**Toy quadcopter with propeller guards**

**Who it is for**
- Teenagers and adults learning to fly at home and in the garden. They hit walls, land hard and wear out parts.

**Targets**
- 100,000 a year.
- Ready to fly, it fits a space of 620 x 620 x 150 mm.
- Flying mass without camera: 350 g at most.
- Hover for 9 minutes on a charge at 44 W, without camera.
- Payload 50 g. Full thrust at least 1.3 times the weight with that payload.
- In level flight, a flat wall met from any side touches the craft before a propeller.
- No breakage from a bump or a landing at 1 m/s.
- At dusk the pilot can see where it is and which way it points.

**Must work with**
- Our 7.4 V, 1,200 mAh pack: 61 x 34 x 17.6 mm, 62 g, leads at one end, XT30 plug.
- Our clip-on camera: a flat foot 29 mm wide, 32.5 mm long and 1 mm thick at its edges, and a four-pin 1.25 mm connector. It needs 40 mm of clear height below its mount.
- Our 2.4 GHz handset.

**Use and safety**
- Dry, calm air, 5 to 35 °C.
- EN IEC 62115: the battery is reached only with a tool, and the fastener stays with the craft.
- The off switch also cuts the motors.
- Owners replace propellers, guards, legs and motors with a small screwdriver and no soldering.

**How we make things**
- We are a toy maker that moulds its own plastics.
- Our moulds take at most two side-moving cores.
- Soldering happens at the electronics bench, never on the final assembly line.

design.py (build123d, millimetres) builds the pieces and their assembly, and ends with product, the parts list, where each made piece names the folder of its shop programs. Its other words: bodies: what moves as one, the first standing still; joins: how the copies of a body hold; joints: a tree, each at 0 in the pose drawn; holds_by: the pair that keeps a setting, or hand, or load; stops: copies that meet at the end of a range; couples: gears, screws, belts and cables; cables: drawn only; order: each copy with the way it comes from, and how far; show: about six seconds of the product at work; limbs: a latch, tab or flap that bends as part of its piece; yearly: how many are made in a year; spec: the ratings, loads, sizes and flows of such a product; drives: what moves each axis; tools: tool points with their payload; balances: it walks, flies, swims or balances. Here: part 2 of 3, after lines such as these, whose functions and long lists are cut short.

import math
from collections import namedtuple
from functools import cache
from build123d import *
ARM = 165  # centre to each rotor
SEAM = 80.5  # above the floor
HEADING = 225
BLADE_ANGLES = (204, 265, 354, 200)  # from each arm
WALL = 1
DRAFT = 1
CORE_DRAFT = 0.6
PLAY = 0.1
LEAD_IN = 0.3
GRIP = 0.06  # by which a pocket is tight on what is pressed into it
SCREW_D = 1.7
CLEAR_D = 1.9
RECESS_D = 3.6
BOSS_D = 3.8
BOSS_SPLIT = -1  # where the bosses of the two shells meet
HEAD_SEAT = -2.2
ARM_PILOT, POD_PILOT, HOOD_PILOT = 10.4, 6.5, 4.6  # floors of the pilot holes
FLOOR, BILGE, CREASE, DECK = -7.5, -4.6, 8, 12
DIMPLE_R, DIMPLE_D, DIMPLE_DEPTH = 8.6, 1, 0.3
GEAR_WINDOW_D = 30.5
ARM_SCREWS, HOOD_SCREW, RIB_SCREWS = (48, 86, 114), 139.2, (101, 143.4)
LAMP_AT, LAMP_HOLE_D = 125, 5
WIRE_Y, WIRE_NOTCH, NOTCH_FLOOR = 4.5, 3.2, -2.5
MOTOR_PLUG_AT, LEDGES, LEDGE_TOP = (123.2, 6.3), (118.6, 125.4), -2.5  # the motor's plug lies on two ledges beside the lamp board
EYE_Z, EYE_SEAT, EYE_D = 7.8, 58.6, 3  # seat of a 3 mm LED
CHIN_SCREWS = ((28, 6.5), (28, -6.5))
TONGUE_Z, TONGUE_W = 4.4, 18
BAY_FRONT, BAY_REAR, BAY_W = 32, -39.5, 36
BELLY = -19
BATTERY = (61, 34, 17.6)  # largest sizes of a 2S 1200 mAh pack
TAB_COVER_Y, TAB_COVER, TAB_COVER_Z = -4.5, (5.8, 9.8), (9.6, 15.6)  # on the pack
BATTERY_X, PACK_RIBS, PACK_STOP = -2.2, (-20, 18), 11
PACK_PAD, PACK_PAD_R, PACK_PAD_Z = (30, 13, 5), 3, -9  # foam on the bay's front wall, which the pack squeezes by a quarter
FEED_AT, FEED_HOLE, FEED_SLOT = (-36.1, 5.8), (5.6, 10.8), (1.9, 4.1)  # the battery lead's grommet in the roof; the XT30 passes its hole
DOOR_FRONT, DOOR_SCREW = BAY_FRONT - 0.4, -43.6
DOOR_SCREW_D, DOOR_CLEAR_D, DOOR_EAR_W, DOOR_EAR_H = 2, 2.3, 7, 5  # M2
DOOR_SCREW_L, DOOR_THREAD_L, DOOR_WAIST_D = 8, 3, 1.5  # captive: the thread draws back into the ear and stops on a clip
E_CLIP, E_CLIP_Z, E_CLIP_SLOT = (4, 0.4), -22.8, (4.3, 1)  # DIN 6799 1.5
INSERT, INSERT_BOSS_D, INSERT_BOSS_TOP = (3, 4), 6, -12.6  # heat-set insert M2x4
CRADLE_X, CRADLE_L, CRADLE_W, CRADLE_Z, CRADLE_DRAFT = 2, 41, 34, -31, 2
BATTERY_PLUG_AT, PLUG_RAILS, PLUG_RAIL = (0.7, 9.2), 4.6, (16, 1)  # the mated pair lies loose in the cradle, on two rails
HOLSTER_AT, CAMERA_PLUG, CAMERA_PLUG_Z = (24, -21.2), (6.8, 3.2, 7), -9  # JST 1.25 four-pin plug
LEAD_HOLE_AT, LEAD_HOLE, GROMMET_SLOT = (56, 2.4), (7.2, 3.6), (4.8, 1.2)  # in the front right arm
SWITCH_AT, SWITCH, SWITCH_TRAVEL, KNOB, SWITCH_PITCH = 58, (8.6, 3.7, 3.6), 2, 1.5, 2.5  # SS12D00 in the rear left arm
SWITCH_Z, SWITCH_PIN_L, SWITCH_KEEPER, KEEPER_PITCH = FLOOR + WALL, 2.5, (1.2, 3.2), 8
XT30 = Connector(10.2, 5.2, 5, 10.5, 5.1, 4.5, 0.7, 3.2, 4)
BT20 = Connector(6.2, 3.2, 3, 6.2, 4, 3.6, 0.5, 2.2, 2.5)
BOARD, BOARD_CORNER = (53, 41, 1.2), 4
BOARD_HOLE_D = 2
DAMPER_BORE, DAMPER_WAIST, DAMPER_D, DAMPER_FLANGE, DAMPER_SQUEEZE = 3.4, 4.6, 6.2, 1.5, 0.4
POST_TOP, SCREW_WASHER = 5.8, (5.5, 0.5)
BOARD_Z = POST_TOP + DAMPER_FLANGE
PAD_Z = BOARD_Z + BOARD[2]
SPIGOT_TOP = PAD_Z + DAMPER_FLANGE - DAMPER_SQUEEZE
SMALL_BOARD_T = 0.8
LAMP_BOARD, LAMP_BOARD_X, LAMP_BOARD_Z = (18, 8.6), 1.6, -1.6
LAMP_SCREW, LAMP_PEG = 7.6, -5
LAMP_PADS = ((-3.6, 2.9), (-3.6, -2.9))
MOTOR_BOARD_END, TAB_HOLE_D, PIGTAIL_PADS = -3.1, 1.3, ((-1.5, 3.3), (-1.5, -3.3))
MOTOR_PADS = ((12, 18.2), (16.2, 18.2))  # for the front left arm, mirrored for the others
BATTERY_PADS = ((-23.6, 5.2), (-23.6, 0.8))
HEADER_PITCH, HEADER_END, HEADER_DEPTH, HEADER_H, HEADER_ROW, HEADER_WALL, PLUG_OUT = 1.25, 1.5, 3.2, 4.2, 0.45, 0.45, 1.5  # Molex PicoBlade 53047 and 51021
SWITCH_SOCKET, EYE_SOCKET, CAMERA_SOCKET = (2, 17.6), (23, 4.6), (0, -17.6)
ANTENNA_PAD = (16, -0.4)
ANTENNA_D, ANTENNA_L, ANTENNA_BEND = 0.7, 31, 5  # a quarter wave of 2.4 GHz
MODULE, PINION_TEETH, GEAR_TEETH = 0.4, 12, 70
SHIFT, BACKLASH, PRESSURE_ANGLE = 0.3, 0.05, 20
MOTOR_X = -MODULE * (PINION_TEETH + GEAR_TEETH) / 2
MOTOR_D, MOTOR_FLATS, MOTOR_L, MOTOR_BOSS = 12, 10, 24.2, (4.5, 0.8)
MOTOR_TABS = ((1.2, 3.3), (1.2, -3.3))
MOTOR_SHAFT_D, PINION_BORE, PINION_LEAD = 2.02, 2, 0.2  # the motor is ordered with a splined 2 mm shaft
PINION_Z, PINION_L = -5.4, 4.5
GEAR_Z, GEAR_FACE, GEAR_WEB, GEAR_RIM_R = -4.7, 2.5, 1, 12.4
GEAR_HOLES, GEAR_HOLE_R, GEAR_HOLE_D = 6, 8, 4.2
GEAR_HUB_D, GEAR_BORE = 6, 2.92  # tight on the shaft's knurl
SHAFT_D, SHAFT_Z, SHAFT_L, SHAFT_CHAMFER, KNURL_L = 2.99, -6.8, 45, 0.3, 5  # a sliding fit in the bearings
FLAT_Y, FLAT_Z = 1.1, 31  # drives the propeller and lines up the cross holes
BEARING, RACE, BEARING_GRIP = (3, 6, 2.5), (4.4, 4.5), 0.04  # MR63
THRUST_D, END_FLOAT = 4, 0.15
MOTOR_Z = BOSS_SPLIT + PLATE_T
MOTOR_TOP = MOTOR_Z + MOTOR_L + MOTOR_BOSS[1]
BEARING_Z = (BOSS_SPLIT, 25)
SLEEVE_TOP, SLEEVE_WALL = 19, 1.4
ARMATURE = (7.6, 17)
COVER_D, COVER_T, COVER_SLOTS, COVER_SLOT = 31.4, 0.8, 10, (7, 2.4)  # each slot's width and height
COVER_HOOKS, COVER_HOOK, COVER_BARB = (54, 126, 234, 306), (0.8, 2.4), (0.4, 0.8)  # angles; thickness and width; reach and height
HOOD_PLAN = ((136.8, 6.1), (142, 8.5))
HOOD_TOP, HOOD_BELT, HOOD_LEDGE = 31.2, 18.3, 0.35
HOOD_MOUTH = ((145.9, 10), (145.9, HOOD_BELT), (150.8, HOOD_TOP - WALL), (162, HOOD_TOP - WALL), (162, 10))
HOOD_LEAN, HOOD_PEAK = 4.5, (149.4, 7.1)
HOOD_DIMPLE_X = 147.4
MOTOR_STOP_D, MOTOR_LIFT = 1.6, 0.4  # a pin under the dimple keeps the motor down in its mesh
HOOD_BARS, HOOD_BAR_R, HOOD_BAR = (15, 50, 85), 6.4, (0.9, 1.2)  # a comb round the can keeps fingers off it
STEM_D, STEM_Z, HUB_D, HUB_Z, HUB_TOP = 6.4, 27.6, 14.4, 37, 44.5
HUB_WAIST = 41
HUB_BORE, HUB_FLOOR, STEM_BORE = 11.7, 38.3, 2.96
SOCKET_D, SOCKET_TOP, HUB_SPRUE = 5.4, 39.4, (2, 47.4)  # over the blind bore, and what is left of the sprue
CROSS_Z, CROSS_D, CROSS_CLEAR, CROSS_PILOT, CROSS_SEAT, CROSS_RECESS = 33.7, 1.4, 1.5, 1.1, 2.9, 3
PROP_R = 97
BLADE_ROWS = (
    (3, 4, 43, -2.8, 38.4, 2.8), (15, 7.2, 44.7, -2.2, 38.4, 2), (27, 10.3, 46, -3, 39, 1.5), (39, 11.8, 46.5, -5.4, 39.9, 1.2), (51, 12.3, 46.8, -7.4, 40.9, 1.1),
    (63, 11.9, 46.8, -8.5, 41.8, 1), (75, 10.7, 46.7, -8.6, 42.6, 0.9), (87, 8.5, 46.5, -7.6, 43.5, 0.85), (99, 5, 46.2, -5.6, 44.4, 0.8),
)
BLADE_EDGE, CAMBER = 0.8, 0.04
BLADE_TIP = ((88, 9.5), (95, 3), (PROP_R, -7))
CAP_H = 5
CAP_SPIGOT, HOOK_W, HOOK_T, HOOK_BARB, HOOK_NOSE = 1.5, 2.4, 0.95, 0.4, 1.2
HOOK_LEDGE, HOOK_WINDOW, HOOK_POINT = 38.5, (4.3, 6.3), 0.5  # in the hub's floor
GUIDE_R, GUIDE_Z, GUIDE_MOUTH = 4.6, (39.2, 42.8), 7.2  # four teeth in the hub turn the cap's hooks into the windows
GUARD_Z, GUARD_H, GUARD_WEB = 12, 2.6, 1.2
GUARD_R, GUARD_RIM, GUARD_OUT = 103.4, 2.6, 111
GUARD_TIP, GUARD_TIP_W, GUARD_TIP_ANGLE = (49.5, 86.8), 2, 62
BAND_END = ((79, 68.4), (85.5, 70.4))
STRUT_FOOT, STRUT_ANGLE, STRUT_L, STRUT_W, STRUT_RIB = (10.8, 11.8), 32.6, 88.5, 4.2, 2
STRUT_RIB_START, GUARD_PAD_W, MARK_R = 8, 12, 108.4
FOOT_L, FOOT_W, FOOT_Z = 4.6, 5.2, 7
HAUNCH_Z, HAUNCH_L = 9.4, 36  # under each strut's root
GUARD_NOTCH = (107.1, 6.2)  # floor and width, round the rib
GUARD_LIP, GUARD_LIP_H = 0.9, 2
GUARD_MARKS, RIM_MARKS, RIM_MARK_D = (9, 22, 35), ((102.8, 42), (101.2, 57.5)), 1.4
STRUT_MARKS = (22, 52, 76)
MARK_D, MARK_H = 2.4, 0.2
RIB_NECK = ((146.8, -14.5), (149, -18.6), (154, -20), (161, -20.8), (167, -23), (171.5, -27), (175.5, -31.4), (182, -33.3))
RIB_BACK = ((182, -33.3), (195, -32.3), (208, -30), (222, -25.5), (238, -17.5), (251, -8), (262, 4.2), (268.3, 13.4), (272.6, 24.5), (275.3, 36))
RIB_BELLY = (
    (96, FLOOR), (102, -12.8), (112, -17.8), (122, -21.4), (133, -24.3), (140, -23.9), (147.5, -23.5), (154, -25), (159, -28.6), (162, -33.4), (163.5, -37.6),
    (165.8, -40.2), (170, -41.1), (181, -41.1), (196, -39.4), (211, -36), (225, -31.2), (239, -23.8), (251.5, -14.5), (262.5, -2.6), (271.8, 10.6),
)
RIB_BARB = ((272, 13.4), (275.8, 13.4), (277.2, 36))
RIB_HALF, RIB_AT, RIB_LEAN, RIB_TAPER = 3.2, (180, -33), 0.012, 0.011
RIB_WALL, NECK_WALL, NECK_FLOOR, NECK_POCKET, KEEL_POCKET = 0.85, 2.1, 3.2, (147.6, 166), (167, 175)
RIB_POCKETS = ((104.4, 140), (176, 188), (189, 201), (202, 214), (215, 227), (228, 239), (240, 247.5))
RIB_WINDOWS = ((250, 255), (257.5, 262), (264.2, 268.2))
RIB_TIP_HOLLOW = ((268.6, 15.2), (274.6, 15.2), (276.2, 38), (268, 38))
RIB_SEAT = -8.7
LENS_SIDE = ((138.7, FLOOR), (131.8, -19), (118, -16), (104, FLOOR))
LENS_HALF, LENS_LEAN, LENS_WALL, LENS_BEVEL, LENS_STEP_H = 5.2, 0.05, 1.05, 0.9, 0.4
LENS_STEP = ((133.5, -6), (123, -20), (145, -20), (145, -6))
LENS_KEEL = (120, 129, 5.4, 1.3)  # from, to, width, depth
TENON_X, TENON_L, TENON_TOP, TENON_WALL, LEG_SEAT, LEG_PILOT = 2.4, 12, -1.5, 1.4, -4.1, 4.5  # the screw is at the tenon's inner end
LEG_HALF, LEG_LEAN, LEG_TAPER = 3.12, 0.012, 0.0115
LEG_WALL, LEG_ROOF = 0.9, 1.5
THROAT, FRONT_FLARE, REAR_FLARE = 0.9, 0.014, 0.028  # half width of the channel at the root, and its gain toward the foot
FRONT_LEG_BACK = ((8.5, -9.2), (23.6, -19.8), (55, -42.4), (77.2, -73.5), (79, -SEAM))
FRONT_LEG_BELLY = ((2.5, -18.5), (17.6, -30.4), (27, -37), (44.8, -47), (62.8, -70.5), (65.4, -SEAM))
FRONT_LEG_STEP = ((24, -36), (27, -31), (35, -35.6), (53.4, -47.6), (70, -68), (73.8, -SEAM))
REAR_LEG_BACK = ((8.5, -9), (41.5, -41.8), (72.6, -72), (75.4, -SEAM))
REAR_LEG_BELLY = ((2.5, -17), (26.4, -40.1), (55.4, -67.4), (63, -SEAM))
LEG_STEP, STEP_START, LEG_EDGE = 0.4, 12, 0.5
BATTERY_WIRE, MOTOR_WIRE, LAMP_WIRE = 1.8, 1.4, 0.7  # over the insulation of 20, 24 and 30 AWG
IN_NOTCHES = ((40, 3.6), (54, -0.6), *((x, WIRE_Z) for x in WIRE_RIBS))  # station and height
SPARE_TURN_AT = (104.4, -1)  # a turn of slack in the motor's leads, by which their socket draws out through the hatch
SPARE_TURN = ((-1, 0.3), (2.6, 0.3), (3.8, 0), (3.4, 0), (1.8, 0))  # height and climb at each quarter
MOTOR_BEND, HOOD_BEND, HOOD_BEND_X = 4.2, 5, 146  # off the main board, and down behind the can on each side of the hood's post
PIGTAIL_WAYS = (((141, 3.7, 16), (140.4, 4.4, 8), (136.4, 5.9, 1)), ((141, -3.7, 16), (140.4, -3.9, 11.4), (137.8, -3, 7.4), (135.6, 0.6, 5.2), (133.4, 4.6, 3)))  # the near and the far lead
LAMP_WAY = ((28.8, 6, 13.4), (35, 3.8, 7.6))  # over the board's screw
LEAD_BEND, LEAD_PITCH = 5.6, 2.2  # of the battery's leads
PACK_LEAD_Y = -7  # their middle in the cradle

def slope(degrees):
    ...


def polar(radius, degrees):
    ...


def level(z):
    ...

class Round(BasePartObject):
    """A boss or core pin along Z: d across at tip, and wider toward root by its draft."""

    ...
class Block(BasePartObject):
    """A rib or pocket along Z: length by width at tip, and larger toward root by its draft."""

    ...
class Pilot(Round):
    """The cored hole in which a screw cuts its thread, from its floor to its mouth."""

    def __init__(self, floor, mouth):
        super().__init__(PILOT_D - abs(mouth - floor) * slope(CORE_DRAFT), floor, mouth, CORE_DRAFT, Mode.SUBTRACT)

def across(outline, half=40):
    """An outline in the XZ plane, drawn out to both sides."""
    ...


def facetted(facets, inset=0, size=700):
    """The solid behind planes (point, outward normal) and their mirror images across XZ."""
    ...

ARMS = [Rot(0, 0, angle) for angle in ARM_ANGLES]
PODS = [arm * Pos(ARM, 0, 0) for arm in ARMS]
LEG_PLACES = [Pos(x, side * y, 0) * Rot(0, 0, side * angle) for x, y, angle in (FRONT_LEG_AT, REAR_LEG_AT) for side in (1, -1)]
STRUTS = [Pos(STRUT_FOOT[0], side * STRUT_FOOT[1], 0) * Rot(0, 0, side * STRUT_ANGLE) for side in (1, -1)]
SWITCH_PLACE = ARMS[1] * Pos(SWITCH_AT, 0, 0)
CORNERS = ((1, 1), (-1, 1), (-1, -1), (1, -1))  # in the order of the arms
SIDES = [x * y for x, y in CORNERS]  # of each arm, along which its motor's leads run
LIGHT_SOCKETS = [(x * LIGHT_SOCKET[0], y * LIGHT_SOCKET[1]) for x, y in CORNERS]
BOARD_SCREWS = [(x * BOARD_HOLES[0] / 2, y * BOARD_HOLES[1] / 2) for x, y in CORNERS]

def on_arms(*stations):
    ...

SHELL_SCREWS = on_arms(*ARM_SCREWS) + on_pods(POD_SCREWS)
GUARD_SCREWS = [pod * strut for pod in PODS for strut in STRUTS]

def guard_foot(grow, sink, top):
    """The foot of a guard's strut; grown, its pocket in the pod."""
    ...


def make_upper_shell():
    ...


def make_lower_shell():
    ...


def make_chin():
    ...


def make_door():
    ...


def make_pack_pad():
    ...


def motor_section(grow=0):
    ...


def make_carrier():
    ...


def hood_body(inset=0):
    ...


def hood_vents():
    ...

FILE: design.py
@cache
def make_hood():
    with BuildPart() as post:
        with Locations((HOOD_SCREW, 0)):
            Round(BOSS_D - 0.3, BOSS_SPLIT, 30, CORE_DRAFT)
            with Locations((-1.6, 0)):
                Block(2.6, 2, DECK + PLAY, 30, CORE_DRAFT)
        add(hood_body(WALL / 2), mode=Mode.INTERSECT)
    with BuildPart() as belt:
        add(across([(HOOD_PLAN[0][0] - 1, DECK), (HOOD_MOUTH[0][0], DECK), HOOD_MOUTH[1], (HOOD_PLAN[0][0] - 1, HOOD_BELT)]))
        add(hood_body(-HOOD_LEDGE), mode=Mode.INTERSECT)
    with BuildPart() as hood:
        with BuildSketch(level(DECK)):
            with Locations((HOOD_PEAK[0], 0)):
                Circle(HOOD_PEAK[1])
                with Locations((2, 0)):
                    Rectangle(30, 30, align=(Align.MAX, Align.CENTER))
        extrude(amount=25)
        add(hood_body(), mode=Mode.INTERSECT)
        add(belt.part)
        add(hood_body(WALL), mode=Mode.SUBTRACT)
        add(across(HOOD_MOUTH), mode=Mode.SUBTRACT)
        add(post.part)
        with Locations(*(Pos(HOOD_PEAK[0], 0, 0) * Rot(0, 0, side * angle) * Pos(HOOD_BAR_R, 0, 0) for angle in HOOD_BARS for side in (1, -1))):
            Block(*HOOD_BAR, SLEEVE_TOP + 0.3, HOOD_TOP - WALL / 2, CORE_DRAFT)
        add(hood_vents(), mode=Mode.SUBTRACT)
        with Locations((HOOD_DIMPLE_X, 0)):
            Round(MOTOR_STOP_D, MOTOR_TOP + SMALL_BOARD_T + MOTOR_LIFT, HOOD_TOP - WALL / 2, DRAFT)
            Round(DIMPLE_D, HOOD_TOP - DIMPLE_DEPTH, HOOD_TOP + 1, 25, Mode.SUBTRACT)
        with Locations((HOOD_SCREW, 0)):
            Pilot(HOOD_PILOT, BOSS_SPLIT)
    return hood.part


def gear_outline(teeth, shift):
    """Involute teeth, the first on +X."""
    pressure = math.radians(PRESSURE_ANGLE)
    pitch = MODULE * teeth / 2
    base, root, tip = pitch * math.cos(pressure), pitch + MODULE * (shift - 1.25), pitch + MODULE * (shift + 1)
    thickness = MODULE * (math.pi / 2 + 2 * shift * math.tan(pressure)) - BACKLASH

    def half_angle(radius):
        angle = math.acos(min(base / radius, 1))
        return math.degrees(thickness / (2 * pitch) + math.tan(pressure) - pressure - math.tan(angle) + angle)

    start = max(base, root)
    radii = (start, (start + tip) / 2, tip)
    with BuildSketch() as outline:
        with BuildLine():
            for k in range(teeth):
                at, pitch_angle = 360 * k / teeth, 360 / teeth
                for side in (-1, 1):
                    ThreePointArc(*(polar(r, at + side * half_angle(r)) for r in radii))
                    if start > root:
                        Line(polar(root, at + side * half_angle(root)), polar(start, at + side * half_angle(start)))
                Line(polar(tip, at - half_angle(tip)), polar(tip, at + half_angle(tip)))
                Line(polar(root, at + half_angle(root)), polar(root, at + pitch_angle - half_angle(root)))
        make_face()
    return outline.sketch


@cache
def make_gear():
    web, top = GEAR_Z + (GEAR_FACE - GEAR_WEB) / 2, BEARING_Z[0] - END_FLOAT
    with BuildPart() as gear:
        with BuildSketch(level(GEAR_Z)):
            add(gear_outline(GEAR_TEETH, -SHIFT))
        extrude(amount=GEAR_FACE)
        Round(2 * GEAR_RIM_R, web, GEAR_Z, 10, Mode.SUBTRACT)
        Round(2 * GEAR_RIM_R, web + GEAR_WEB, GEAR_Z + GEAR_FACE, 10, Mode.SUBTRACT)
        Round(GEAR_HUB_D, SHAFT_Z, web, 2)
        Round(GEAR_HUB_D, top - 0.6, web, 2)
        Round(THRUST_D, top, web)
        with PolarLocations(GEAR_HOLE_R, GEAR_HOLES):
            Round(GEAR_HOLE_D, GEAR_Z, top, mode=Mode.SUBTRACT)
        Round(GEAR_BORE, SHAFT_Z, top, mode=Mode.SUBTRACT)
        Round(GEAR_BORE, top - LEAD_IN, top, 25, Mode.SUBTRACT)
    return gear.part


@cache
def make_gear_cover():
    """A dish that snaps into the gear's window. Air leaves by the slots between its posts."""
    floor, edge, catch = FLOOR - COVER_SLOT[1], GEAR_WINDOW_D / 2 - PLAY, FLOOR + WALL + PLAY
    (thickness, width), (reach, height) = COVER_HOOK, COVER_BARB
    root, tip = floor - COVER_T / 2, catch + height
    hook = [(edge - thickness, root), (edge, root), (edge, catch), (edge + reach, catch), (edge - 0.2, tip), (edge - thickness, tip)]
    with BuildPart() as cover:
        Round(COVER_D, floor - COVER_T, FLOOR, DRAFT)
        Round(COVER_D - 2 * WALL, floor, FLOOR + WALL, DRAFT, Mode.SUBTRACT)
        with PolarLocations(COVER_D / 2, COVER_SLOTS, 180 / COVER_SLOTS):
            Block(4 * WALL, COVER_SLOT[0], floor, FLOOR + WALL, DRAFT, Mode.SUBTRACT)
        with Locations(*(Rot(0, 0, angle) for angle in COVER_HOOKS)):
            add(across(hook, width / 2))
            with Locations((edge + WALL, 0)):  # the mould reaches the barb through this notch
                Block(2 * WALL, width + 2 * PLAY, floor - COVER_T - 1, FLOOR, mode=Mode.SUBTRACT)
    return cover.part


@cache
def make_pinion():
    with BuildPart() as pinion:
        with BuildSketch():
            add(gear_outline(PINION_TEETH, SHIFT))
        extrude(amount=PINION_L)
        Round(PINION_BORE, 0, PINION_L, mode=Mode.SUBTRACT)
        Round(PINION_BORE, PINION_L - PINION_LEAD, PINION_L, 45, Mode.SUBTRACT)
    return pinion.part


@cache
def make_shaft():
    with BuildPart() as shaft:
        Round(SHAFT_D, 0, SHAFT_L)
        chamfer(shaft.edges().filter_by(GeomType.CIRCLE), SHAFT_CHAMFER)
        with Locations((0, FLAT_Y, FLAT_Z - SHAFT_Z)):
            Box(SHAFT_D, SHAFT_D, SHAFT_L, align=(Align.CENTER, Align.MIN, Align.MIN), mode=Mode.SUBTRACT)
        with Locations((0, 0, CROSS_Z - SHAFT_Z)):
            Cylinder(CROSS_CLEAR / 2, 2 * SHAFT_D, rotation=(90, 0, 0), mode=Mode.SUBTRACT)
    return shaft.part


def blade_curve(row, middle, edge, reach=1):
    """Bezier points of a line across the blade, so far above its camber line in the middle and at the edges."""
    r, lead_y, lead_z, trail_y, trail_z, _ = row
    centre, half = Vector(r, (lead_y + trail_y) / 2, (lead_z + trail_z) / 2), Vector(0, (lead_y - trail_y) / 2, (lead_z - trail_z) / 2)
    crown = CAMBER * (lead_y - trail_y) + middle
    sag = (crown - edge) * reach**2
    return [centre + half * reach + Vector(0, 0, crown - sag), centre + Vector(0, 0, crown + sag), centre - half * reach + Vector(0, 0, crown - sag)]


@cache
def blade():
    sections = []
    for row in BLADE_ROWS:
        back, face = (blade_curve(row, side * row[5] / 2, side * max(BLADE_EDGE, row[5] / 2) / 2) for side in (1, -1))
        sections.append(Wire([Edge.make_bezier(*back), Edge.make_line(back[2], face[2]), Edge.make_bezier(*reversed(face)), Edge.make_line(face[0], back[0])]))
    with BuildPart() as body:
        add(Solid.make_loft(sections))
        with BuildSketch():
            with BuildLine():
                ThreePointArc(*BLADE_TIP)
                Polyline(BLADE_TIP[2], (PROP_R + 6, -12), (PROP_R + 6, 14), BLADE_TIP[0])
            make_face()
        extrude(amount=60, dir=(0, 0, 1), mode=Mode.SUBTRACT)
    return body.part


def hook_windows():
    """Four openings under the hub, clear of the blades' roots, whose ledges hold the cap's hooks."""
    with BuildPart() as windows:
        with PolarLocations(0, 2, 45, 180):
            Block(HOOK_W + 0.6, HUB_D, HOOK_LEDGE, HUB_Z - 1, 2)
        Round(2 * HOOK_WINDOW[1], HOOK_LEDGE, HUB_Z - 1, DRAFT, Mode.INTERSECT)
        Round(2 * HOOK_WINDOW[0], HUB_Z - 1, HOOK_LEDGE, DRAFT, Mode.SUBTRACT)
    return windows.part


def hook_guides():
    """Four pointed teeth round the hub's bore, with a funnel over each window."""
    throat, (foot, top) = HOOK_W / 2 + 0.3, GUIDE_Z
    with BuildPart() as teeth:
        Round(HUB_BORE + WALL, top, HUB_FLOOR)
        Round(2 * GUIDE_R, HUB_FLOOR, top, DRAFT, Mode.SUBTRACT)
        with PolarLocations(0, 2, 45, 180):
            add(across([(throat, HUB_FLOOR), (throat, foot), (GUIDE_MOUTH / 2, top), (-GUIDE_MOUTH / 2, top), (-throat, foot), (-throat, HUB_FLOOR)]), mode=Mode.SUBTRACT)
    return teeth.part


def stem_bore():
    """A straight blind seat with a flat. The shaft's end stops on its floor, where the two cross holes are in line."""
    floor, ramp = SHAFT_Z + SHAFT_L, FLAT_Z + PLAY
    with BuildPart() as bore:
        Round(STEM_BORE, floor, STEM_Z)
        with BuildSketch(Plane.YZ):
            Polygon((STEM_BORE / 2, ramp), (STEM_D, ramp), (STEM_D, floor), (FLAT_Y, floor), (FLAT_Y, ramp + 2 * LEAD_IN), align=None)
        extrude(amount=STEM_D, both=True, mode=Mode.SUBTRACT)
        Round(STEM_BORE, STEM_Z + LEAD_IN, STEM_Z, 30)
    return bore.part


@cache
def make_propeller_ccw():
    stem, hub = STEM_D / 2, HUB_D / 2
    with BuildPart() as propeller:
        with BuildSketch(Plane.XZ):
            Polygon(
                (0, STEM_Z), (THRUST_D / 2, STEM_Z), (stem - 0.1, STEM_Z + 0.6), (stem + 0.1, HUB_Z), (hub - 0.9, HUB_Z),
                (hub - 0.1, HUB_Z + 0.7), (hub, HUB_WAIST), (hub - 0.1, HUB_TOP), (0, HUB_TOP), align=None,
            )
        revolve(axis=Axis.Z)
        with PolarLocations(0, 2):
            add(blade())
        Round(HUB_BORE, HUB_FLOOR, HUB_TOP + 2, CORE_DRAFT, Mode.SUBTRACT)
        add(hook_guides())
        Round(SOCKET_D, SOCKET_TOP, HUB_FLOOR, 10)
        Round(*HUB_SPRUE, SOCKET_TOP, DRAFT)
        add(stem_bore(), mode=Mode.SUBTRACT)
        add(hook_windows(), mode=Mode.SUBTRACT)
        with Locations(Pos(0, 0, CROSS_Z) * Rot(-90, 0, 0)):
            Round(CROSS_RECESS, CROSS_SEAT, STEM_D, mode=Mode.SUBTRACT)
            Round(CROSS_PILOT, STEM_D, -STEM_D, mode=Mode.SUBTRACT)
    return propeller.part


@cache
def make_propeller_cw():
    with BuildPart() as propeller:
        add(make_propeller_ccw())
        mirror(about=Plane.XZ, mode=Mode.REPLACE)
    return propeller.part


@cache
def make_cap():
    rim, taper = HUB_D / 2, slope(CORE_DRAFT)
    neck, catch = (HUB_BORE - PLAY) / 2, HOOK_LEDGE - HUB_TOP - PLAY
    spigot, end = neck - catch * taper, catch - HOOK_NOSE
    ball = (rim**2 + CAP_H**2) / (2 * CAP_H)
    with BuildPart() as hooks:
        with BuildSketch(Plane.XZ):
            Polygon(
                (spigot, 0), (spigot - HOOK_T - PLAY, 0), (neck - HOOK_T + PLAY, end), (neck - PLAY, end),
                (neck + HOOK_BARB, catch - 0.2), (neck + HOOK_BARB, catch), (neck, catch), align=None,
            )
        revolve(axis=Axis.Z)
        flank = [(HOOK_W / 2 + PLAY, 0), (HOOK_W / 2, catch - 0.2), (HOOK_POINT / 2, end)]
        add(across([*flank, *((-x, z) for x, z in reversed(flank))]), mode=Mode.INTERSECT)
    with BuildPart() as cap:
        with BuildSketch(Plane.XZ):
            with Locations((0, CAP_H - ball)):
                Circle(ball)
            Rectangle(ball, ball, align=Align.MIN, mode=Mode.INTERSECT)
            Polygon((0, 0), (0, -CAP_SPIGOT), (spigot - CAP_SPIGOT * taper, -CAP_SPIGOT), (spigot, 0), align=None)
            with BuildSketch(mode=Mode.SUBTRACT):
                Polygon((0, -CAP_SPIGOT), (spigot - 1.1, -CAP_SPIGOT), (spigot - 1.25, CAP_H), (0, CAP_H), align=None)
                with Locations((0, CAP_H - ball)):
                    Circle(ball - WALL, mode=Mode.INTERSECT)
        revolve(axis=Axis.Z)
        add(hooks.part)
    return cap.part


@cache
def make_guard():
    (tip_x, tip_y), (in_x, in_y), (out_x, out_y) = GUARD_TIP, *BAND_END
    outer_tip = Vector(tip_x, tip_y) + polar(GUARD_TIP_W, GUARD_TIP_ANGLE)
    top = GUARD_Z + GUARD_H / 2
    with BuildSketch() as band:
        with BuildLine():
            ThreePointArc((out_x, out_y), (GUARD_OUT, 0), (out_x, -out_y))
            ThreePointArc((in_x, in_y), (GUARD_R + 1, 0), (in_x, -in_y))
            Line((in_x, in_y), (out_x, out_y))
            Line((in_x, -in_y), (out_x, -out_y))
        make_face()
    with BuildPart() as guard:
        with BuildSketch(level(GUARD_Z)):  # web of the band and struts
            add(band.sketch)
            with Locations(*STRUTS):
                Rectangle(STRUT_L, STRUT_W, align=(Align.MIN, Align.CENTER))
        extrude(amount=GUARD_WEB / 2, both=True)
        with BuildSketch(level(GUARD_Z)):  # round the band's outside
            add(band.sketch)
            offset(amount=-GUARD_LIP, kind=Kind.INTERSECTION, mode=Mode.SUBTRACT)
        extrude(amount=GUARD_LIP_H / 2, both=True)
        with BuildSketch(level(GUARD_Z)):  # rim, and the struts' ribs
            with BuildLine():
                ThreePointArc((tip_x, tip_y), (GUARD_R, 0), (tip_x, -tip_y))
                ThreePointArc(outer_tip, (GUARD_R + GUARD_RIM, 0), (outer_tip.X, -outer_tip.Y))
                Line((tip_x, tip_y), outer_tip)
                Line((tip_x, -tip_y), (outer_tip.X, -outer_tip.Y))
            make_face()
            with Locations(*(strut * Pos(STRUT_RIB_START, 0, 0) for strut in STRUTS)):
                Rectangle(STRUT_L - STRUT_RIB_START, STRUT_RIB, align=(Align.MIN, Align.CENTER))
            with Locations((GUARD_R + 1, 0)):
                Rectangle(GUARD_OUT - GUARD_R - 1.4, GUARD_PAD_W, align=(Align.MIN, Align.CENTER))
        extrude(amount=GUARD_H / 2, both=True)
        with Locations(*(Pos(polar(MARK_R, side * angle)) for angle in GUARD_MARKS for side in (1, -1))):
            Round(MARK_D, GUARD_Z + GUARD_WEB / 2 + 2 * MARK_H, GUARD_Z, 5)
        with Locations(*(Pos(polar(radius, side * angle)) for radius, angle in RIM_MARKS for side in (1, -1))):
            Round(RIM_MARK_D, top + MARK_H, GUARD_Z, 5)
        with Locations(*(strut * Pos(s, 0, 0) for strut in STRUTS for s in STRUT_MARKS)):
            Round(MARK_D, top + MARK_H, GUARD_Z, 5)
        with Locations(*STRUTS):
            add(guard_foot(0, 0, GUARD_Z + GUARD_WEB / 2))
            add(across([(FOOT_L - 1, GUARD_Z), (FOOT_L - 1, HAUNCH_Z), (HAUNCH_L, top - GUARD_H), (HAUNCH_L, GUARD_Z)], STRUT_RIB / 2))
            Round(RECESS_D, GUARD_Z, top, mode=Mode.SUBTRACT)
            Round(CLEAR_D, FOOT_Z, top, mode=Mode.SUBTRACT)
        with Locations((GUARD_NOTCH[0] - GUARD_RIM, 0)):
            Block(2 * GUARD_RIM, GUARD_NOTCH[1], FOOT_Z, top + 1, mode=Mode.SUBTRACT)
    return guard.part


def rib_slab(inset=0):
    return facetted([((RIB_AT[0], RIB_HALF, RIB_AT[1]), (RIB_TAPER, 1, -RIB_LEAN))], inset)


def inward(points, distance):
    """An outline moved to its left by distance."""
    points = [Vector(p) for p in points]
    ways = [(points[min(i + 1, len(points) - 1)] - points[max(i - 1, 0)]).normalized() for i in range(len(points))]
    return [point + Vector(-way.Y, way.X) * distance for point, way in zip(points, ways)]


def rib_channel(wall, bottom):
    """The room above the rib's floor and between its sides."""
    floor = inward(RIB_BELLY, bottom)
    with BuildPart() as channel:
        with BuildSketch(Plane.XZ):
            with BuildLine():
                Spline(*floor)
                Polyline(floor[-1], (floor[-1].X, 45), (floor[0].X, 45), floor[0])
            make_face()
        extrude(amount=10, both=True)
        add(rib_slab(wall), mode=Mode.INTERSECT)
    return channel.part


def lens_profile(inset=0):
    front, toe, middle, rear = (Vector(p) for p in LENS_SIDE)
    with BuildPart() as profile:
        with BuildSketch(Plane.XZ):
            with BuildLine():
                ThreePointArc(toe, middle, rear)
                Polyline(rear, rear + Vector(-3, 3), front + (front - toe) * 0.3, toe)
            make_face()
            if inset:
                offset(amount=-inset, kind=Kind.INTERSECTION)
        extrude(amount=10, both=True)
    return profile.part


def rib_pockets(spans, wall, bottom):
    with BuildPart() as pockets:
        for start, end in spans:
            with Locations(((start + end) / 2, 0)):
                Block(end - start - 0.5, 12, -42, 0, CORE_DRAFT)
        add(rib_channel(wall, bottom), mode=Mode.INTERSECT)
    return pockets.part


@cache
def make_rib():
    with BuildPart() as windows:
        for start, end in RIB_WINDOWS:
            with Locations(((start + end) / 2, 0)):
                Block(end - start, 12, -20, 15, CORE_DRAFT)
        add(across(RIB_TIP_HOLLOW))
        add(rib_slab(RIB_WALL), mode=Mode.INTERSECT)
    with BuildPart() as rib:
        with BuildSketch(Plane.XZ):
            with BuildLine():
                for outline in (RIB_BELLY, RIB_NECK, RIB_BACK):
                    Spline(*outline)
                Polyline(RIB_BELLY[-1], *RIB_BARB, RIB_BACK[-1])
                Polyline(RIB_BELLY[0], (RIB_NECK[0][0] - 0.3, FLOOR), RIB_NECK[0])
            make_face()
        extrude(amount=10, both=True)
        add(rib_slab(), mode=Mode.INTERSECT)
        add(lens_profile(), mode=Mode.SUBTRACT)
        add(rib_pockets(RIB_POCKETS, RIB_WALL, RIB_WALL), mode=Mode.SUBTRACT)
        add(rib_pockets([NECK_POCKET], NECK_WALL, NECK_FLOOR), mode=Mode.SUBTRACT)
        add(rib_pockets([KEEL_POCKET], RIB_WALL, NECK_FLOOR), mode=Mode.SUBTRACT)
        add(windows.part, mode=Mode.SUBTRACT)
        with Locations(*((x, 0) for x in RIB_SCREWS)):
            Round(RECESS_D, RIB_SEAT, -30, CORE_DRAFT, Mode.SUBTRACT)
            Round(CLEAR_D, FLOOR, RIB_SEAT, mode=Mode.SUBTRACT)
    return rib.part


def lens_body(inset=0):
    with BuildPart() as body:
        add(lens_profile(inset))
        add(facetted([((0, LENS_HALF, FLOOR), (0, 1, -LENS_LEAN))], inset * (1 + LENS_STEP_H / LENS_WALL)), mode=Mode.INTERSECT)
        chamfer([edge for edge in body.edges() if abs(edge.center().Y) > 1 and edge.center().Z < FLOOR], LENS_BEVEL)
    return body.part


@cache
def make_lens():
    start, end, width, depth = LENS_KEEL
    with BuildPart() as step:
        add(across(LENS_STEP))
        add(facetted([((0, LENS_HALF - LENS_STEP_H, FLOOR), (0, 1, -LENS_LEAN))]), mode=Mode.SUBTRACT)
    with BuildPart() as lens:
        with Locations(((start + end) / 2, 0)):
            Block(end - start, width, LENS_SIDE[1][1] - depth, FLOOR - 5, DRAFT)
        add(lens_profile(-depth), mode=Mode.INTERSECT)
        add(lens_body())
        split(bisect_by=level(FLOOR), keep=Keep.BOTTOM)
        add(lens_body(LENS_WALL), mode=Mode.SUBTRACT)
        add(step.part, mode=Mode.SUBTRACT)
    return lens.part


def leg_slab(inset=0):
    return facetted([((0, LEG_HALF, TENON_TOP), (LEG_TAPER, 1, LEG_LEAN))], inset)


def leg_channel(back, wall, side_wall):
    """The hollow of a leg, open toward the ground, which runs on up into the tenon."""
    roof, start, top = inward(back, -wall), RECESS_D / 2 + wall + 0.3, TENON_TOP - 2 * wall
    with BuildPart() as channel:
        add(across([(start, top), (roof[0].X - wall, top), (roof[0].X - wall + PLAY, roof[0].Y + wall / 2), *roof[1:], roof[-1] + Vector(0.5, -8), (start - 1.2, -SEAM - 8)]))
        add(leg_slab(side_wall), mode=Mode.INTERSECT)
    return channel.part


def leg(back, belly, flare, step=()):
    inner, outer, lead = TENON_X - TENON_L / 2, TENON_X + TENON_L / 2, TENON_TOP - 2 * LEAD_IN
    tenon = [(inner - 0.2, belly[0][1]), (inner, lead), (inner + LEAD_IN, TENON_TOP), (outer - LEAD_IN, TENON_TOP), (outer, lead)]
    with BuildPart() as hollow:
        add(leg_channel(back, LEG_ROOF, LEG_WALL + LEG_STEP * bool(step)))
        add(facetted([((0, THROAT, FLOOR), (0, 1, flare))]), mode=Mode.INTERSECT)
    with BuildPart() as body:
        add(across([*tenon, *back, *reversed(belly)]))
        add(leg_slab(), mode=Mode.INTERSECT)
        spine = Wire.make_polygon([(x, 0, z) for x, z in back], close=False)
        fillet([edge for edge in body.edges() if abs(edge.center().Y) > 1 and spine.distance_to((edge.center().X, 0, edge.center().Z)) < PLAY], LEG_EDGE + LEG_STEP * bool(step))
        add(hollow.part, mode=Mode.SUBTRACT)
        if step:  # the sides stand back above this line
            add(across([(STEP_START, FLOOR), (STEP_START, step[0][1] - 4), *step, (ARM, -SEAM - 1), (ARM, FLOOR)]) - leg_slab(LEG_STEP), mode=Mode.SUBTRACT)
        Round(RECESS_D, LEG_SEAT, -25, CORE_DRAFT, Mode.SUBTRACT)
        Round(CLEAR_D, TENON_TOP, LEG_SEAT, mode=Mode.SUBTRACT)
    return body.part


@cache
def make_front_leg():
    return leg(FRONT_LEG_BACK, FRONT_LEG_BELLY, FRONT_FLARE, FRONT_LEG_STEP)


@cache
def make_rear_leg():
    return leg(REAR_LEG_BACK, REAR_LEG_BELLY, REAR_FLARE)

@cache
def make_main_board():
    with BuildPart() as board:
        with BuildSketch():
            RectangleRounded(*BOARD[:2], BOARD_CORNER)
            with Locations(*BOARD_SCREWS):
                Circle(DAMPER_WAIST / 2, mode=Mode.SUBTRACT)
        extrude(amount=BOARD[2])
    return board.part


@cache
def make_lamp_board():
    with BuildPart() as board:
        with BuildSketch():
            with Locations((LAMP_BOARD_X, 0)):
                RectangleRounded(*LAMP_BOARD, 1)
            with Locations((LAMP_SCREW, 0)):
                Circle(BOARD_HOLE_D / 2, mode=Mode.SUBTRACT)
            with Locations((LAMP_PEG, 0)):
                Circle(CLEAR_D / 2, mode=Mode.SUBTRACT)
        extrude(amount=SMALL_BOARD_T)
    return board.part


@cache
def make_motor_board():
    with BuildPart() as board:
        with BuildSketch():
            add(motor_section(-0.2))
            with Locations((MOTOR_BOARD_END, 0)):
                Rectangle(MOTOR_D, MOTOR_D, align=(Align.MAX, Align.CENTER), mode=Mode.SUBTRACT)
            with Locations(*MOTOR_TABS):
                Circle(TAB_HOLE_D / 2, mode=Mode.SUBTRACT)
        extrude(amount=SMALL_BOARD_T)
    return board.part


# Bought pieces
@cache
def make_screw(length, d=SCREW_D):
    head, height = 0.95 * d, 0.83 * d
    with BuildPart() as screw:
        with BuildSketch(Plane.XZ):
            Polygon((0, -length), (0.1 * d, -length), (d / 2, 0.8 * d - length), (d / 2, 0), (head, 0), (head, 0.58 * height), (0.68 * head, height), (0, height), align=None)
        revolve(axis=Axis.Z)
        with PolarLocations(0, 2, 0, 180):
            Block(0.7 * d, 0.15 * d, height / 2, height, 12, Mode.SUBTRACT)
    return screw.part


@cache
def make_board_screw(length=8):
    across_washer, thickness = SCREW_WASHER
    with BuildPart() as screw:
        add(make_screw(length))
        Round(across_washer, 0, thickness)
    return screw.part


@cache
def make_door_screw():
    shank, waist, head, height = DOOR_SCREW_D / 2, DOOR_WAIST_D / 2, 2, 1.6
    tip, neck = -DOOR_SCREW_L, DOOR_THREAD_L - DOOR_SCREW_L
    with BuildPart() as screw:
        with BuildSketch(Plane.XZ):
            Polygon((0, tip), (shank - 0.25, tip), (shank, tip + 0.25), (shank, neck), (waist, neck), (waist, 0), (head, 0), (head, 0.7), (1.2, height), (0, height), align=None)
        revolve(axis=Axis.Z)
        with PolarLocations(0, 2, 0, 180):
            Block(1.4, 0.3, height / 2, height, 12, Mode.SUBTRACT)
    return screw.part


@cache
def make_door_clip():
    with BuildPart() as clip:
        with BuildSketch():
            Circle(E_CLIP[0] / 2)
            Circle(DOOR_WAIST_D / 2, mode=Mode.SUBTRACT)
            Rectangle(E_CLIP[0], 0.85 * DOOR_WAIST_D, align=(Align.MIN, Align.CENTER), mode=Mode.SUBTRACT)
        extrude(amount=E_CLIP[1])
    return clip.part


@cache
def make_damper():
    bore, waist, rim, groove = DAMPER_BORE / 2, DAMPER_WAIST / 2, DAMPER_D / 2, DAMPER_FLANGE + BOARD[2]
    top = groove + DAMPER_FLANGE
    with BuildPart() as damper:
        with BuildSketch(Plane.XZ):
            Polygon(
                (bore, 0), (rim, 0), (rim, DAMPER_FLANGE), (waist, DAMPER_FLANGE), (waist, groove), (rim, groove),
                (rim, top - 2 * LEAD_IN), (rim - 2 * LEAD_IN, top), (bore, top), align=None,
            )
        revolve(axis=Axis.Z)
    return damper.part


@cache
def make_insert():
    with BuildPart() as insert:
        Round(INSERT[0], -INSERT[1], 0)
        Round(DOOR_SCREW_D, -INSERT[1], 0, mode=Mode.SUBTRACT)
    return insert.part


@cache
def make_motor_can():
    with BuildPart() as can:
        extrude(motor_section(), amount=MOTOR_L)
        chamfer(can.edges().group_by(Axis.Z)[0] + can.edges().group_by(Axis.Z)[-1], 0.3)
        Round(MOTOR_BOSS[0], -MOTOR_BOSS[1], MOTOR_L + MOTOR_BOSS[1])
        with Locations(*MOTOR_TABS):
            Block(1.15, 0.3, MOTOR_L + MOTOR_BOSS[1] + 1.4, MOTOR_L)
        Round(ARMATURE[0] + 0.4, 1.4, ARMATURE[1] + 1.8, mode=Mode.SUBTRACT)
        Round(MOTOR_SHAFT_D + 0.04, -MOTOR_BOSS[1], MOTOR_L - 0.3, mode=Mode.SUBTRACT)
    return can.part


@cache
def make_motor_rotor():
    with BuildPart() as rotor:
        Round(MOTOR_SHAFT_D, PINION_Z - MOTOR_Z, MOTOR_L - 0.5)
        chamfer(rotor.edges().sort_by(Axis.Z)[0], 0.2)
        Round(ARMATURE[0], 1.6, ARMATURE[1] + 1.6)
    return rotor.part


@cache
def make_ring(bore, outside, width=BEARING[2]):
    with BuildPart() as ring:
        Round(outside, 0, width)
        Round(bore, 0, width, mode=Mode.SUBTRACT)
    return ring.part


@cache
def make_battery():
    with BuildPart() as pack:
        Box(*BATTERY, align=(Align.CENTER, Align.CENTER, Align.MIN))
        fillet(pack.edges().filter_by(Axis.X), 2)
        with Locations((-(BATTERY[0] + TAB_COVER[0]) / 2, TAB_COVER_Y)):  # with the JST XH three-pin balance socket
            Block(*TAB_COVER, *TAB_COVER_Z)
            Block(4.2, 8.2, TAB_COVER_Z[0] + 1, TAB_COVER_Z[1], mode=Mode.SUBTRACT)
    return pack.part


def keyed_bar(kind, start, end, inset=0):
    """A length of a connector's housing along X. The two cut corners on its +Y side are its key."""
    with BuildPart() as bar:
        with BuildSketch(Plane.YZ.offset(start)) as section:
            Rectangle(kind.width - 2 * inset, kind.height - 2 * inset)
            chamfer(section.vertices().group_by(Axis.X)[-1], (kind.height - 2 * inset) / 4)
        extrude(amount=end - start)
    return bar.part


def sleeves(kind, start, end):
    """Shrink sleeves over a connector's two solder cups."""
    with BuildPart() as pair:
        with BuildSketch(Plane.YZ.offset(start)), GridLocations(kind.pitch, 0, 2, 1):
            Circle(kind.sleeve_d / 2)
        extrude(amount=end - start)
    return pair.part


@cache
def make_cable_socket(kind):
    with BuildPart() as socket:
        add(keyed_bar(kind, -kind.socket, 0))
        add(keyed_bar(kind, -kind.nose, 0, kind.shroud), mode=Mode.SUBTRACT)
        add(sleeves(kind, -kind.socket - kind.sleeve_l, -kind.socket))
    return socket.part


@cache
def make_cable_plug(kind):
    with BuildPart() as plug:
        add(keyed_bar(kind, 0, kind.plug))
        add(keyed_bar(kind, -kind.nose, 0, kind.shroud - GRIP / 2))
        add(sleeves(kind, kind.plug, kind.plug + kind.sleeve_l))
    return plug.part


def header_width(pins):
    return (pins - 1) * HEADER_PITCH + 2 * HEADER_END


@cache
def make_board_socket(pins):
    with BuildPart() as socket:
        Block(header_width(pins), HEADER_DEPTH, 0, HEADER_H)
        Block(header_width(pins) - 2 * HEADER_WALL, HEADER_DEPTH - 2 * HEADER_WALL, PLUG_OUT, HEADER_H, mode=Mode.SUBTRACT)
        with Locations((0, HEADER_DEPTH / 2)):  # keyway
            Block(HEADER_PITCH + PLAY, 4 * HEADER_WALL, PLUG_OUT, HEADER_H, mode=Mode.SUBTRACT)
    return socket.part


@cache
def make_board_plug(pins):
    with BuildPart() as plug:
        Block(header_width(pins) - 2 * HEADER_WALL + GRIP, HEADER_DEPTH - 2 * HEADER_WALL + GRIP, PLUG_OUT, HEADER_H)
        Block(header_width(pins), HEADER_DEPTH, HEADER_H, HEADER_H + PLUG_OUT)
        with Locations((0, HEADER_DEPTH / 2 - HEADER_WALL)):  # key
            Block(HEADER_PITCH, 2 * HEADER_WALL, PLUG_OUT, HEADER_H)
    return plug.part


@cache
def make_camera_plug():
    with BuildPart() as plug:
        Block(*CAMERA_PLUG[:2], -CAMERA_PLUG[2], 0)
        chamfer(plug.edges().group_by(Axis.Z)[-1], LEAD_IN)
    return plug.part


@cache
def make_grommet(hole, slot):
    with BuildPart() as grommet:
        Block(hole[0] + 1.6, hole[1] + 1.6, WALL, WALL + 0.8)
        Block(*hole, 0, WALL)
        Block(hole[0] - 0.2, hole[1] - 0.2, -0.8, 0, 35)
        Block(*slot, -1, 2, mode=Mode.SUBTRACT)
    return grommet.part


@cache
def make_switch_body():
    with BuildPart() as body:
        Block(*SWITCH[:2], 0, SWITCH[2])
        with GridLocations(SWITCH_PITCH, 0, 3, 1):
            Block(0.6, 0.3, SWITCH[2], SWITCH[2] + SWITCH_PIN_L)
        Block(2 * KNOB + SWITCH_TRAVEL, KNOB + 1.1, 0.4, 2, mode=Mode.SUBTRACT)
        Block(KNOB + SWITCH_TRAVEL + 0.2, KNOB + 0.1, 0, 1, mode=Mode.SUBTRACT)
    return body.part


@cache
def make_switch_slider():
    with BuildPart() as slider:
        Block(2 * KNOB, KNOB + 1, 0.45, 1.95)
        Block(KNOB, KNOB, -3, 0.45)
    return slider.part


@cache
def make_led():
    with BuildPart() as led:
        Round(3.8, 0, 1)
        Round(EYE_D, 1, 5.16)
        fillet(led.edges().sort_by(Axis.Z)[-1], 1.4)
        Block(3, 0.5, -4, 0)
    return led.part


@cache
def make_antenna():
    with BuildPart() as antenna:
        with BuildLine(Plane.XZ):
            FilletPolyline((0, 0), (0, 2 * ANTENNA_BEND), (ANTENNA_L - math.pi / 2 * ANTENNA_BEND, 2 * ANTENNA_BEND), radius=ANTENNA_BEND)
        with BuildSketch():
            Circle(ANTENNA_D / 2)
        sweep()
    return antenna.part


CRAFT = Pos(0, 0, SEAM) * Rot(0, 0, HEADING)
UP = Rot(180, 0, 0)  # a screw driven from below
MOTOR_PLUGS = [arm * Pos(MOTOR_PLUG_AT[0], side * MOTOR_PLUG_AT[1], LEDGE_TOP + BT20.width / 2) * Rot(90, 0, 0) for arm, side in zip(ARMS, SIDES)]
BATTERY_PLUG_Z = CRADLE_Z + WALL + PLUG_RAIL[1] + XT30.height / 2
TWO_PIN_SOCKETS = [Pos(x, y, PAD_Z) for x, y in (*LIGHT_SOCKETS, SWITCH_SOCKET, EYE_SOCKET)]
PACK_PAD_X = BAY_FRONT + 0.2 - (PACK_PAD_Z - BELLY) * slope(CORE_DRAFT)

if __name__ == "__main__":
    arms, pods = [CRAFT * arm for arm in ARMS], [CRAFT * pod for pod in PODS]
    rotors = [pod * Rot(0, 0, angle) for pod, angle in zip(pods, BLADE_ANGLES)]
    shafts = [rotor * Rot(0, 0, angle) for rotor, angle in zip(rotors, (180, 0, 180, 0))]
    gears = [pod * Rot(0, 0, 180 / GEAR_TEETH) for pod in pods]
    motors = [pod * Pos(MOTOR_X, 0, 0) for pod in pods]
    cross_screws = [shaft * Pos(0, CROSS_SEAT, CROSS_Z) * Rot(-90, 0, 0) for shaft in shafts]
    assembly = Compound(children=[
        CRAFT * make_lower_shell(),  # Lower shell-1
        CRAFT * make_upper_shell(),  # Upper shell-1
        CRAFT * make_chin(),  # Chin-1
        CRAFT * make_door(),  # Battery door-1
        *[pod * make_carrier() for pod in pods],  # Carrier
        *[arm * make_hood() for arm in arms],  # Motor hood
        *[pod * make_guard() for pod in pods],  # Guard
        *[arm * make_rib() for arm in arms],  # Rib
        *[arm * make_lens() for arm in arms],  # Lens
        *[CRAFT * place * make_front_leg() for place in LEG_PLACES[:2]],  # Front leg
        *[CRAFT * place * make_rear_leg() for place in LEG_PLACES[2:]],  # Rear leg
        *[rotor * make_propeller_cw() for rotor in rotors[0::2]],  # Propeller CW
        *[rotor * make_propeller_ccw() for rotor in rotors[1::2]],  # Propeller CCW
        *[rotor * Pos(0, 0, HUB_TOP) * Rot(0, 0, 45) * make_cap() for rotor in rotors],  # Cap
        *[place * make_screw(6, CROSS_D) for place in cross_screws],  # Propeller screw
        *[shaft * Pos(0, 0, SHAFT_Z) * make_shaft() for shaft in shafts],  # Rotor shaft
        *[place * make_gear() for place in gears],  # Main gear
        *[pod * make_gear_cover() for pod in pods],  # Gear cover
        *[pod * Pos(0, 0, z) * make_ring(BEARING[0], RACE[0]) for pod in pods for z in BEARING_Z],  # Inner ring
        *[pod * Pos(0, 0, z) * make_ring(RACE[1], BEARING[1]) for pod in pods for z in BEARING_Z],  # Outer ring
        *[motor * Pos(0, 0, MOTOR_Z) * make_motor_can() for motor in motors],  # Motor can
        *[motor * Pos(0, 0, MOTOR_Z) * make_motor_rotor() for motor in motors],  # Motor rotor
        *[motor * Pos(0, 0, PINION_Z) * make_pinion() for motor in motors],  # Pinion
        *[motor * Pos(0, 0, MOTOR_TOP) * make_motor_board() for motor in motors],  # Motor board
        *[CRAFT * place * make_cable_socket(BT20) for place in MOTOR_PLUGS],  # Motor socket
        *[CRAFT * place * make_cable_plug(BT20) for place in MOTOR_PLUGS],  # Motor plug
        *[arm * Pos(LAMP_AT, 0, LAMP_BOARD_Z + SMALL_BOARD_T) * UP * make_lamp_board() for arm in arms],  # Lamp board
        CRAFT * Pos(0, 0, BOARD_Z) * make_main_board(),  # Main board-1
        CRAFT * Pos(*ANTENNA_PAD, PAD_Z) * make_antenna(),  # Antenna-1
        *[CRAFT * Pos(x, y, POST_TOP) * make_damper() for x, y in BOARD_SCREWS],  # Damper
        *[CRAFT * place * make_board_socket(2) for place in TWO_PIN_SOCKETS],  # Board socket
        *[CRAFT * place * make_board_plug(2) for place in TWO_PIN_SOCKETS],  # Board plug
        CRAFT * Pos(*CAMERA_SOCKET, PAD_Z) * make_board_socket(4),  # Camera lead socket-1
        CRAFT * Pos(*CAMERA_SOCKET, PAD_Z) * make_board_plug(4),  # Camera lead plug-1
        CRAFT * Pos(BATTERY_X, 0, BELLY) * make_battery(),  # Battery-1
        CRAFT * Pos(PACK_PAD_X, 0, PACK_PAD_Z) * Rot(0, -90 - CORE_DRAFT, 0) * Rot(0, 0, 90) * make_pack_pad(),  # Pack pad-1
        CRAFT * Pos(*BATTERY_PLUG_AT, BATTERY_PLUG_Z) * make_cable_socket(XT30),  # Battery socket-1
        CRAFT * Pos(*BATTERY_PLUG_AT, BATTERY_PLUG_Z) * make_cable_plug(XT30),  # Battery plug-1
        CRAFT * Pos(*FEED_AT, -WALL) * make_grommet(FEED_HOLE, FEED_SLOT),  # Battery grommet-1
        CRAFT * Pos(*HOLSTER_AT, CAMERA_PLUG_Z) * make_camera_plug(),  # Camera plug-1
        arms[3] * Pos(*LEAD_HOLE_AT, FLOOR) * make_grommet(LEAD_HOLE, GROMMET_SLOT),  # Grommet-1
        CRAFT * SWITCH_PLACE * Pos(0, 0, SWITCH_Z) * make_switch_body(),  # Switch body-1
        CRAFT * SWITCH_PLACE * Pos(-SWITCH_TRAVEL / 2, 0, SWITCH_Z) * make_switch_slider(),  # Switch slider-1
        CRAFT * Pos(EYE_SEAT - 1, 0, EYE_Z) * Rot(0, 90, 0) * Rot(0, 0, 90) * make_led(),  # Nose lamp-1
        *[CRAFT * place * Pos(0, 0, HEAD_SEAT) * UP * make_screw(8) for place in SHELL_SCREWS],  # Shell screw
        *[CRAFT * place * Pos(0, 0, HEAD_SEAT) * UP * make_screw(6) for place in on_arms(HOOD_SCREW)],  # Hood screw
        *[CRAFT * place * Pos(0, 0, GUARD_Z) * make_screw(10) for place in GUARD_SCREWS],  # Guard screw
        *[CRAFT * place * Pos(0, 0, RIB_SEAT) * UP * make_screw(6) for place in on_arms(*RIB_SCREWS)],  # Rib screw
        *[CRAFT * place * Pos(0, 0, LEG_SEAT) * UP * make_screw(8) for place in LEG_PLACES],  # Leg screw
        *[CRAFT * Pos(x, y, SPIGOT_TOP) * make_board_screw() for x, y in BOARD_SCREWS],  # Board screw
        *[CRAFT * place * Pos(0, 0, LAMP_BOARD_Z + SMALL_BOARD_T) * make_screw(5) for place in on_arms(LAMP_AT + LAMP_SCREW)],  # Lamp screw
        *[CRAFT * Pos(x, y, TONGUE_Z + WALL) * make_screw(5) for x, y in CHIN_SCREWS],  # Chin screw
        CRAFT * Pos(DOOR_SCREW, 0, BELLY) * UP * make_insert(),  # Door insert-1
        CRAFT * Pos(DOOR_SCREW, 0, BELLY - DOOR_EAR_H) * UP * make_door_screw(),  # Door screw-1
        CRAFT * Pos(DOOR_SCREW, 0, E_CLIP_Z) * make_door_clip(),  # Door clip-1
    ])


def spot(place, *point):
    """A point of a piece's frame in the product's."""
    return [round(v, 3) for v in (CRAFT * place * Pos(*point)).position]


def way(place, *direction):
    return [round(b - a, 3) for a, b in zip(spot(place, 0, 0, 0), spot(place, *direction))]


def aimed(place, point, direction):
    return spot(place, *point), way(place, *direction)


def lead(d, colour, points):
    """A wire through points. Its ends, and the points of its tighter bends, come with their directions."""
    corners = [Vector(p[0] if len(p) == 2 else p) for p in points]
    free = [((b - a) / (b - a).length**2 + (c - b) / (c - b).length**2).normalized() for a, b, c in zip(corners, corners[1:], corners[2:])]
    through = [p if len(p) == 2 else (p, [round(v, 3) for v in free[k - 1]]) for k, p in enumerate(points)]
    return {"d": d, "finish": f"{colour} plastic", "through": [["frame", *pair] for pair in through]}


HULL = Location()
ABOVE, BELOW, AHEAD, BACK = [0, 0, 1], [0, 0, -1], (1, 0, 0), (-1, 0, 0)


def bend(place, start, first, second, radius, *turns):
    """Points of an arc that leaves start along first and turns toward second."""
    first, second = Vector(first), Vector(second)
    return [aimed(place, Vector(start) + first * (radius * p.Y) + second * (radius - radius * p.X), first * p.X + second * p.Y) for p in (polar(1, turn) for turn in (0, *turns))]


def off_pad(pad, toward, radius, turn, foot=PAD_Z):
    """A wire's arch from the main board, or from a plug on it, toward a point."""
    aim = (CRAFT.inverse() * Pos(*toward)).position - Vector(pad)
    return bend(HULL, (*pad, foot), ABOVE, Vector(aim.X, aim.Y).normalized(), radius, turn / 2, turn)


def off_plug(socket, pins, pin, toward, radius, turn=90):
    return off_pad((socket[0] + (pin - (pins - 1) / 2) * HEADER_PITCH, socket[1] - HEADER_ROW), toward, radius, turn, PAD_Z + HEADER_H + PLUG_OUT)


def spare_turn(arm, side, y):
    """Points of a lead's loose turn in the arm, which it enters and leaves at y."""
    (x, centre), points = SPARE_TURN_AT, []
    for quarter, (z, climb) in enumerate(SPARE_TURN):
        out = polar(1, 90 - 90 * quarter)
        at = Vector(x, centre) + out * (y - centre)
        points.append(aimed(arm, (at.X, side * at.Y, z), (out.Y, -side * out.X, climb)))
    return points


def arm_leads(k):
    """Along one side of an arm two leads to the motor's socket, and the pigtail from its plug; along the other, two to the lamp."""
    arm, (sx, sy), side, leads = ARMS[k], CORNERS[k], SIDES[k], []
    for i, colour in enumerate(("red", "blue") if side > 0 else ("white", "black")):
        y, cup = WIRE_Y + (0.5 - i) * (MOTOR_WIRE + PLAY), (i - 0.5) * BT20.pitch
        run = [*(spot(arm, x, side * y, z) for x, z in IN_NOTCHES), *spare_turn(arm, side, y), aimed(MOTOR_PLUGS[k], (-BT20.socket - BT20.sleeve_l, cup, 0), AHEAD)]
        leads.append(lead(MOTOR_WIRE, colour, off_pad((sx * MOTOR_PADS[i][0], sy * MOTOR_PADS[i][1]), run[0], MOTOR_BEND, 145) + run))
        pad = (ARM + MOTOR_X + PIGTAIL_PADS[i][0], side * PIGTAIL_PADS[i][1], MOTOR_TOP + SMALL_BOARD_T + MOTOR_WIRE / 2)
        run = [aimed(arm, pad, BACK), *bend(arm, (HOOD_BEND_X, *pad[1:]), BACK, BELOW, HOOD_BEND, 90)]
        run += [*(spot(arm, x, side * y, z) for x, y, z in PIGTAIL_WAYS[i]), aimed(MOTOR_PLUGS[k], (BT20.plug + BT20.sleeve_l, cup, 0), BACK)]
        leads.append(lead(MOTOR_WIRE, colour, run))
    for i, colour in enumerate(("red", "black")):
        y = -side * WIRE_Y + i - 0.5
        pad_x, pad_y = LAMP_AT + LAMP_PADS[i][0], -LAMP_PADS[i][1]
        run = [*(spot(arm, x, y + side * (WIRE_Y - aside), z) for x, aside, z in LAMP_WAY), *(spot(arm, x, y, z) for x, z in (*IN_NOTCHES[1:], (LAMP_AT - 12, 3)))]
        run += [spot(arm, pad_x - 3, (y + 2 * pad_y) / 3, 3 + (side * pad_y > 0)), aimed(arm, (pad_x, pad_y, LAMP_BOARD_Z + SMALL_BOARD_T), BELOW)]
        leads.append(lead(LAMP_WIRE, colour, off_plug(LIGHT_SOCKETS[k], 2, i, run[0], 2.2 + 0.8 * (i == (sx < 0)), 120) + run))
    return leads


def battery_leads():
    """Both halves of the XT30 hang on free leads, 45 mm from the bay's roof and 80 mm from the pack, and are joined outside the bay."""
    (plug_x, plug_y), leads = BATTERY_PLUG_AT, []
    for i, (side, colour) in enumerate(((1, "red"), (-1, "black"))):
        pin_y, feed = plug_y + side * XT30.pitch / 2, (FEED_AT[0], FEED_AT[1] + side * LEAD_PITCH / 2)
        run = [aimed(HULL, (*feed, BOARD_Z), BELOW), *bend(HULL, (*feed, BELLY), BELOW, AHEAD, LEAD_BEND, 80)]
        run.append(aimed(HULL, (plug_x - XT30.socket - XT30.sleeve_l, pin_y, BATTERY_PLUG_Z), AHEAD))
        leads.append(lead(BATTERY_WIRE, colour, off_pad(BATTERY_PADS[i], run[0][0], LEAD_BEND, 90) + run))
        outlet = (BATTERY_X - (BATTERY[0] + TAB_COVER[0]) / 2, TAB_COVER_Y - side * XT30.pitch / 2)
        end, y = plug_x + XT30.plug + XT30.sleeve_l, PACK_LEAD_Y - side * XT30.pitch / 2
        run = [aimed(HULL, (*outlet, BELLY + TAB_COVER_Z[0]), BELOW), *bend(HULL, (*outlet, BELLY), BELOW, AHEAD, LEAD_BEND, 80), aimed(HULL, (-end, y, BATTERY_PLUG_Z), AHEAD)]
        run += bend(HULL, (end, y, BATTERY_PLUG_Z), AHEAD, (0, 1, 0), (pin_y - y) / 2, 90, 180)
        leads.append(lead(BATTERY_WIRE, colour, run))
    return leads
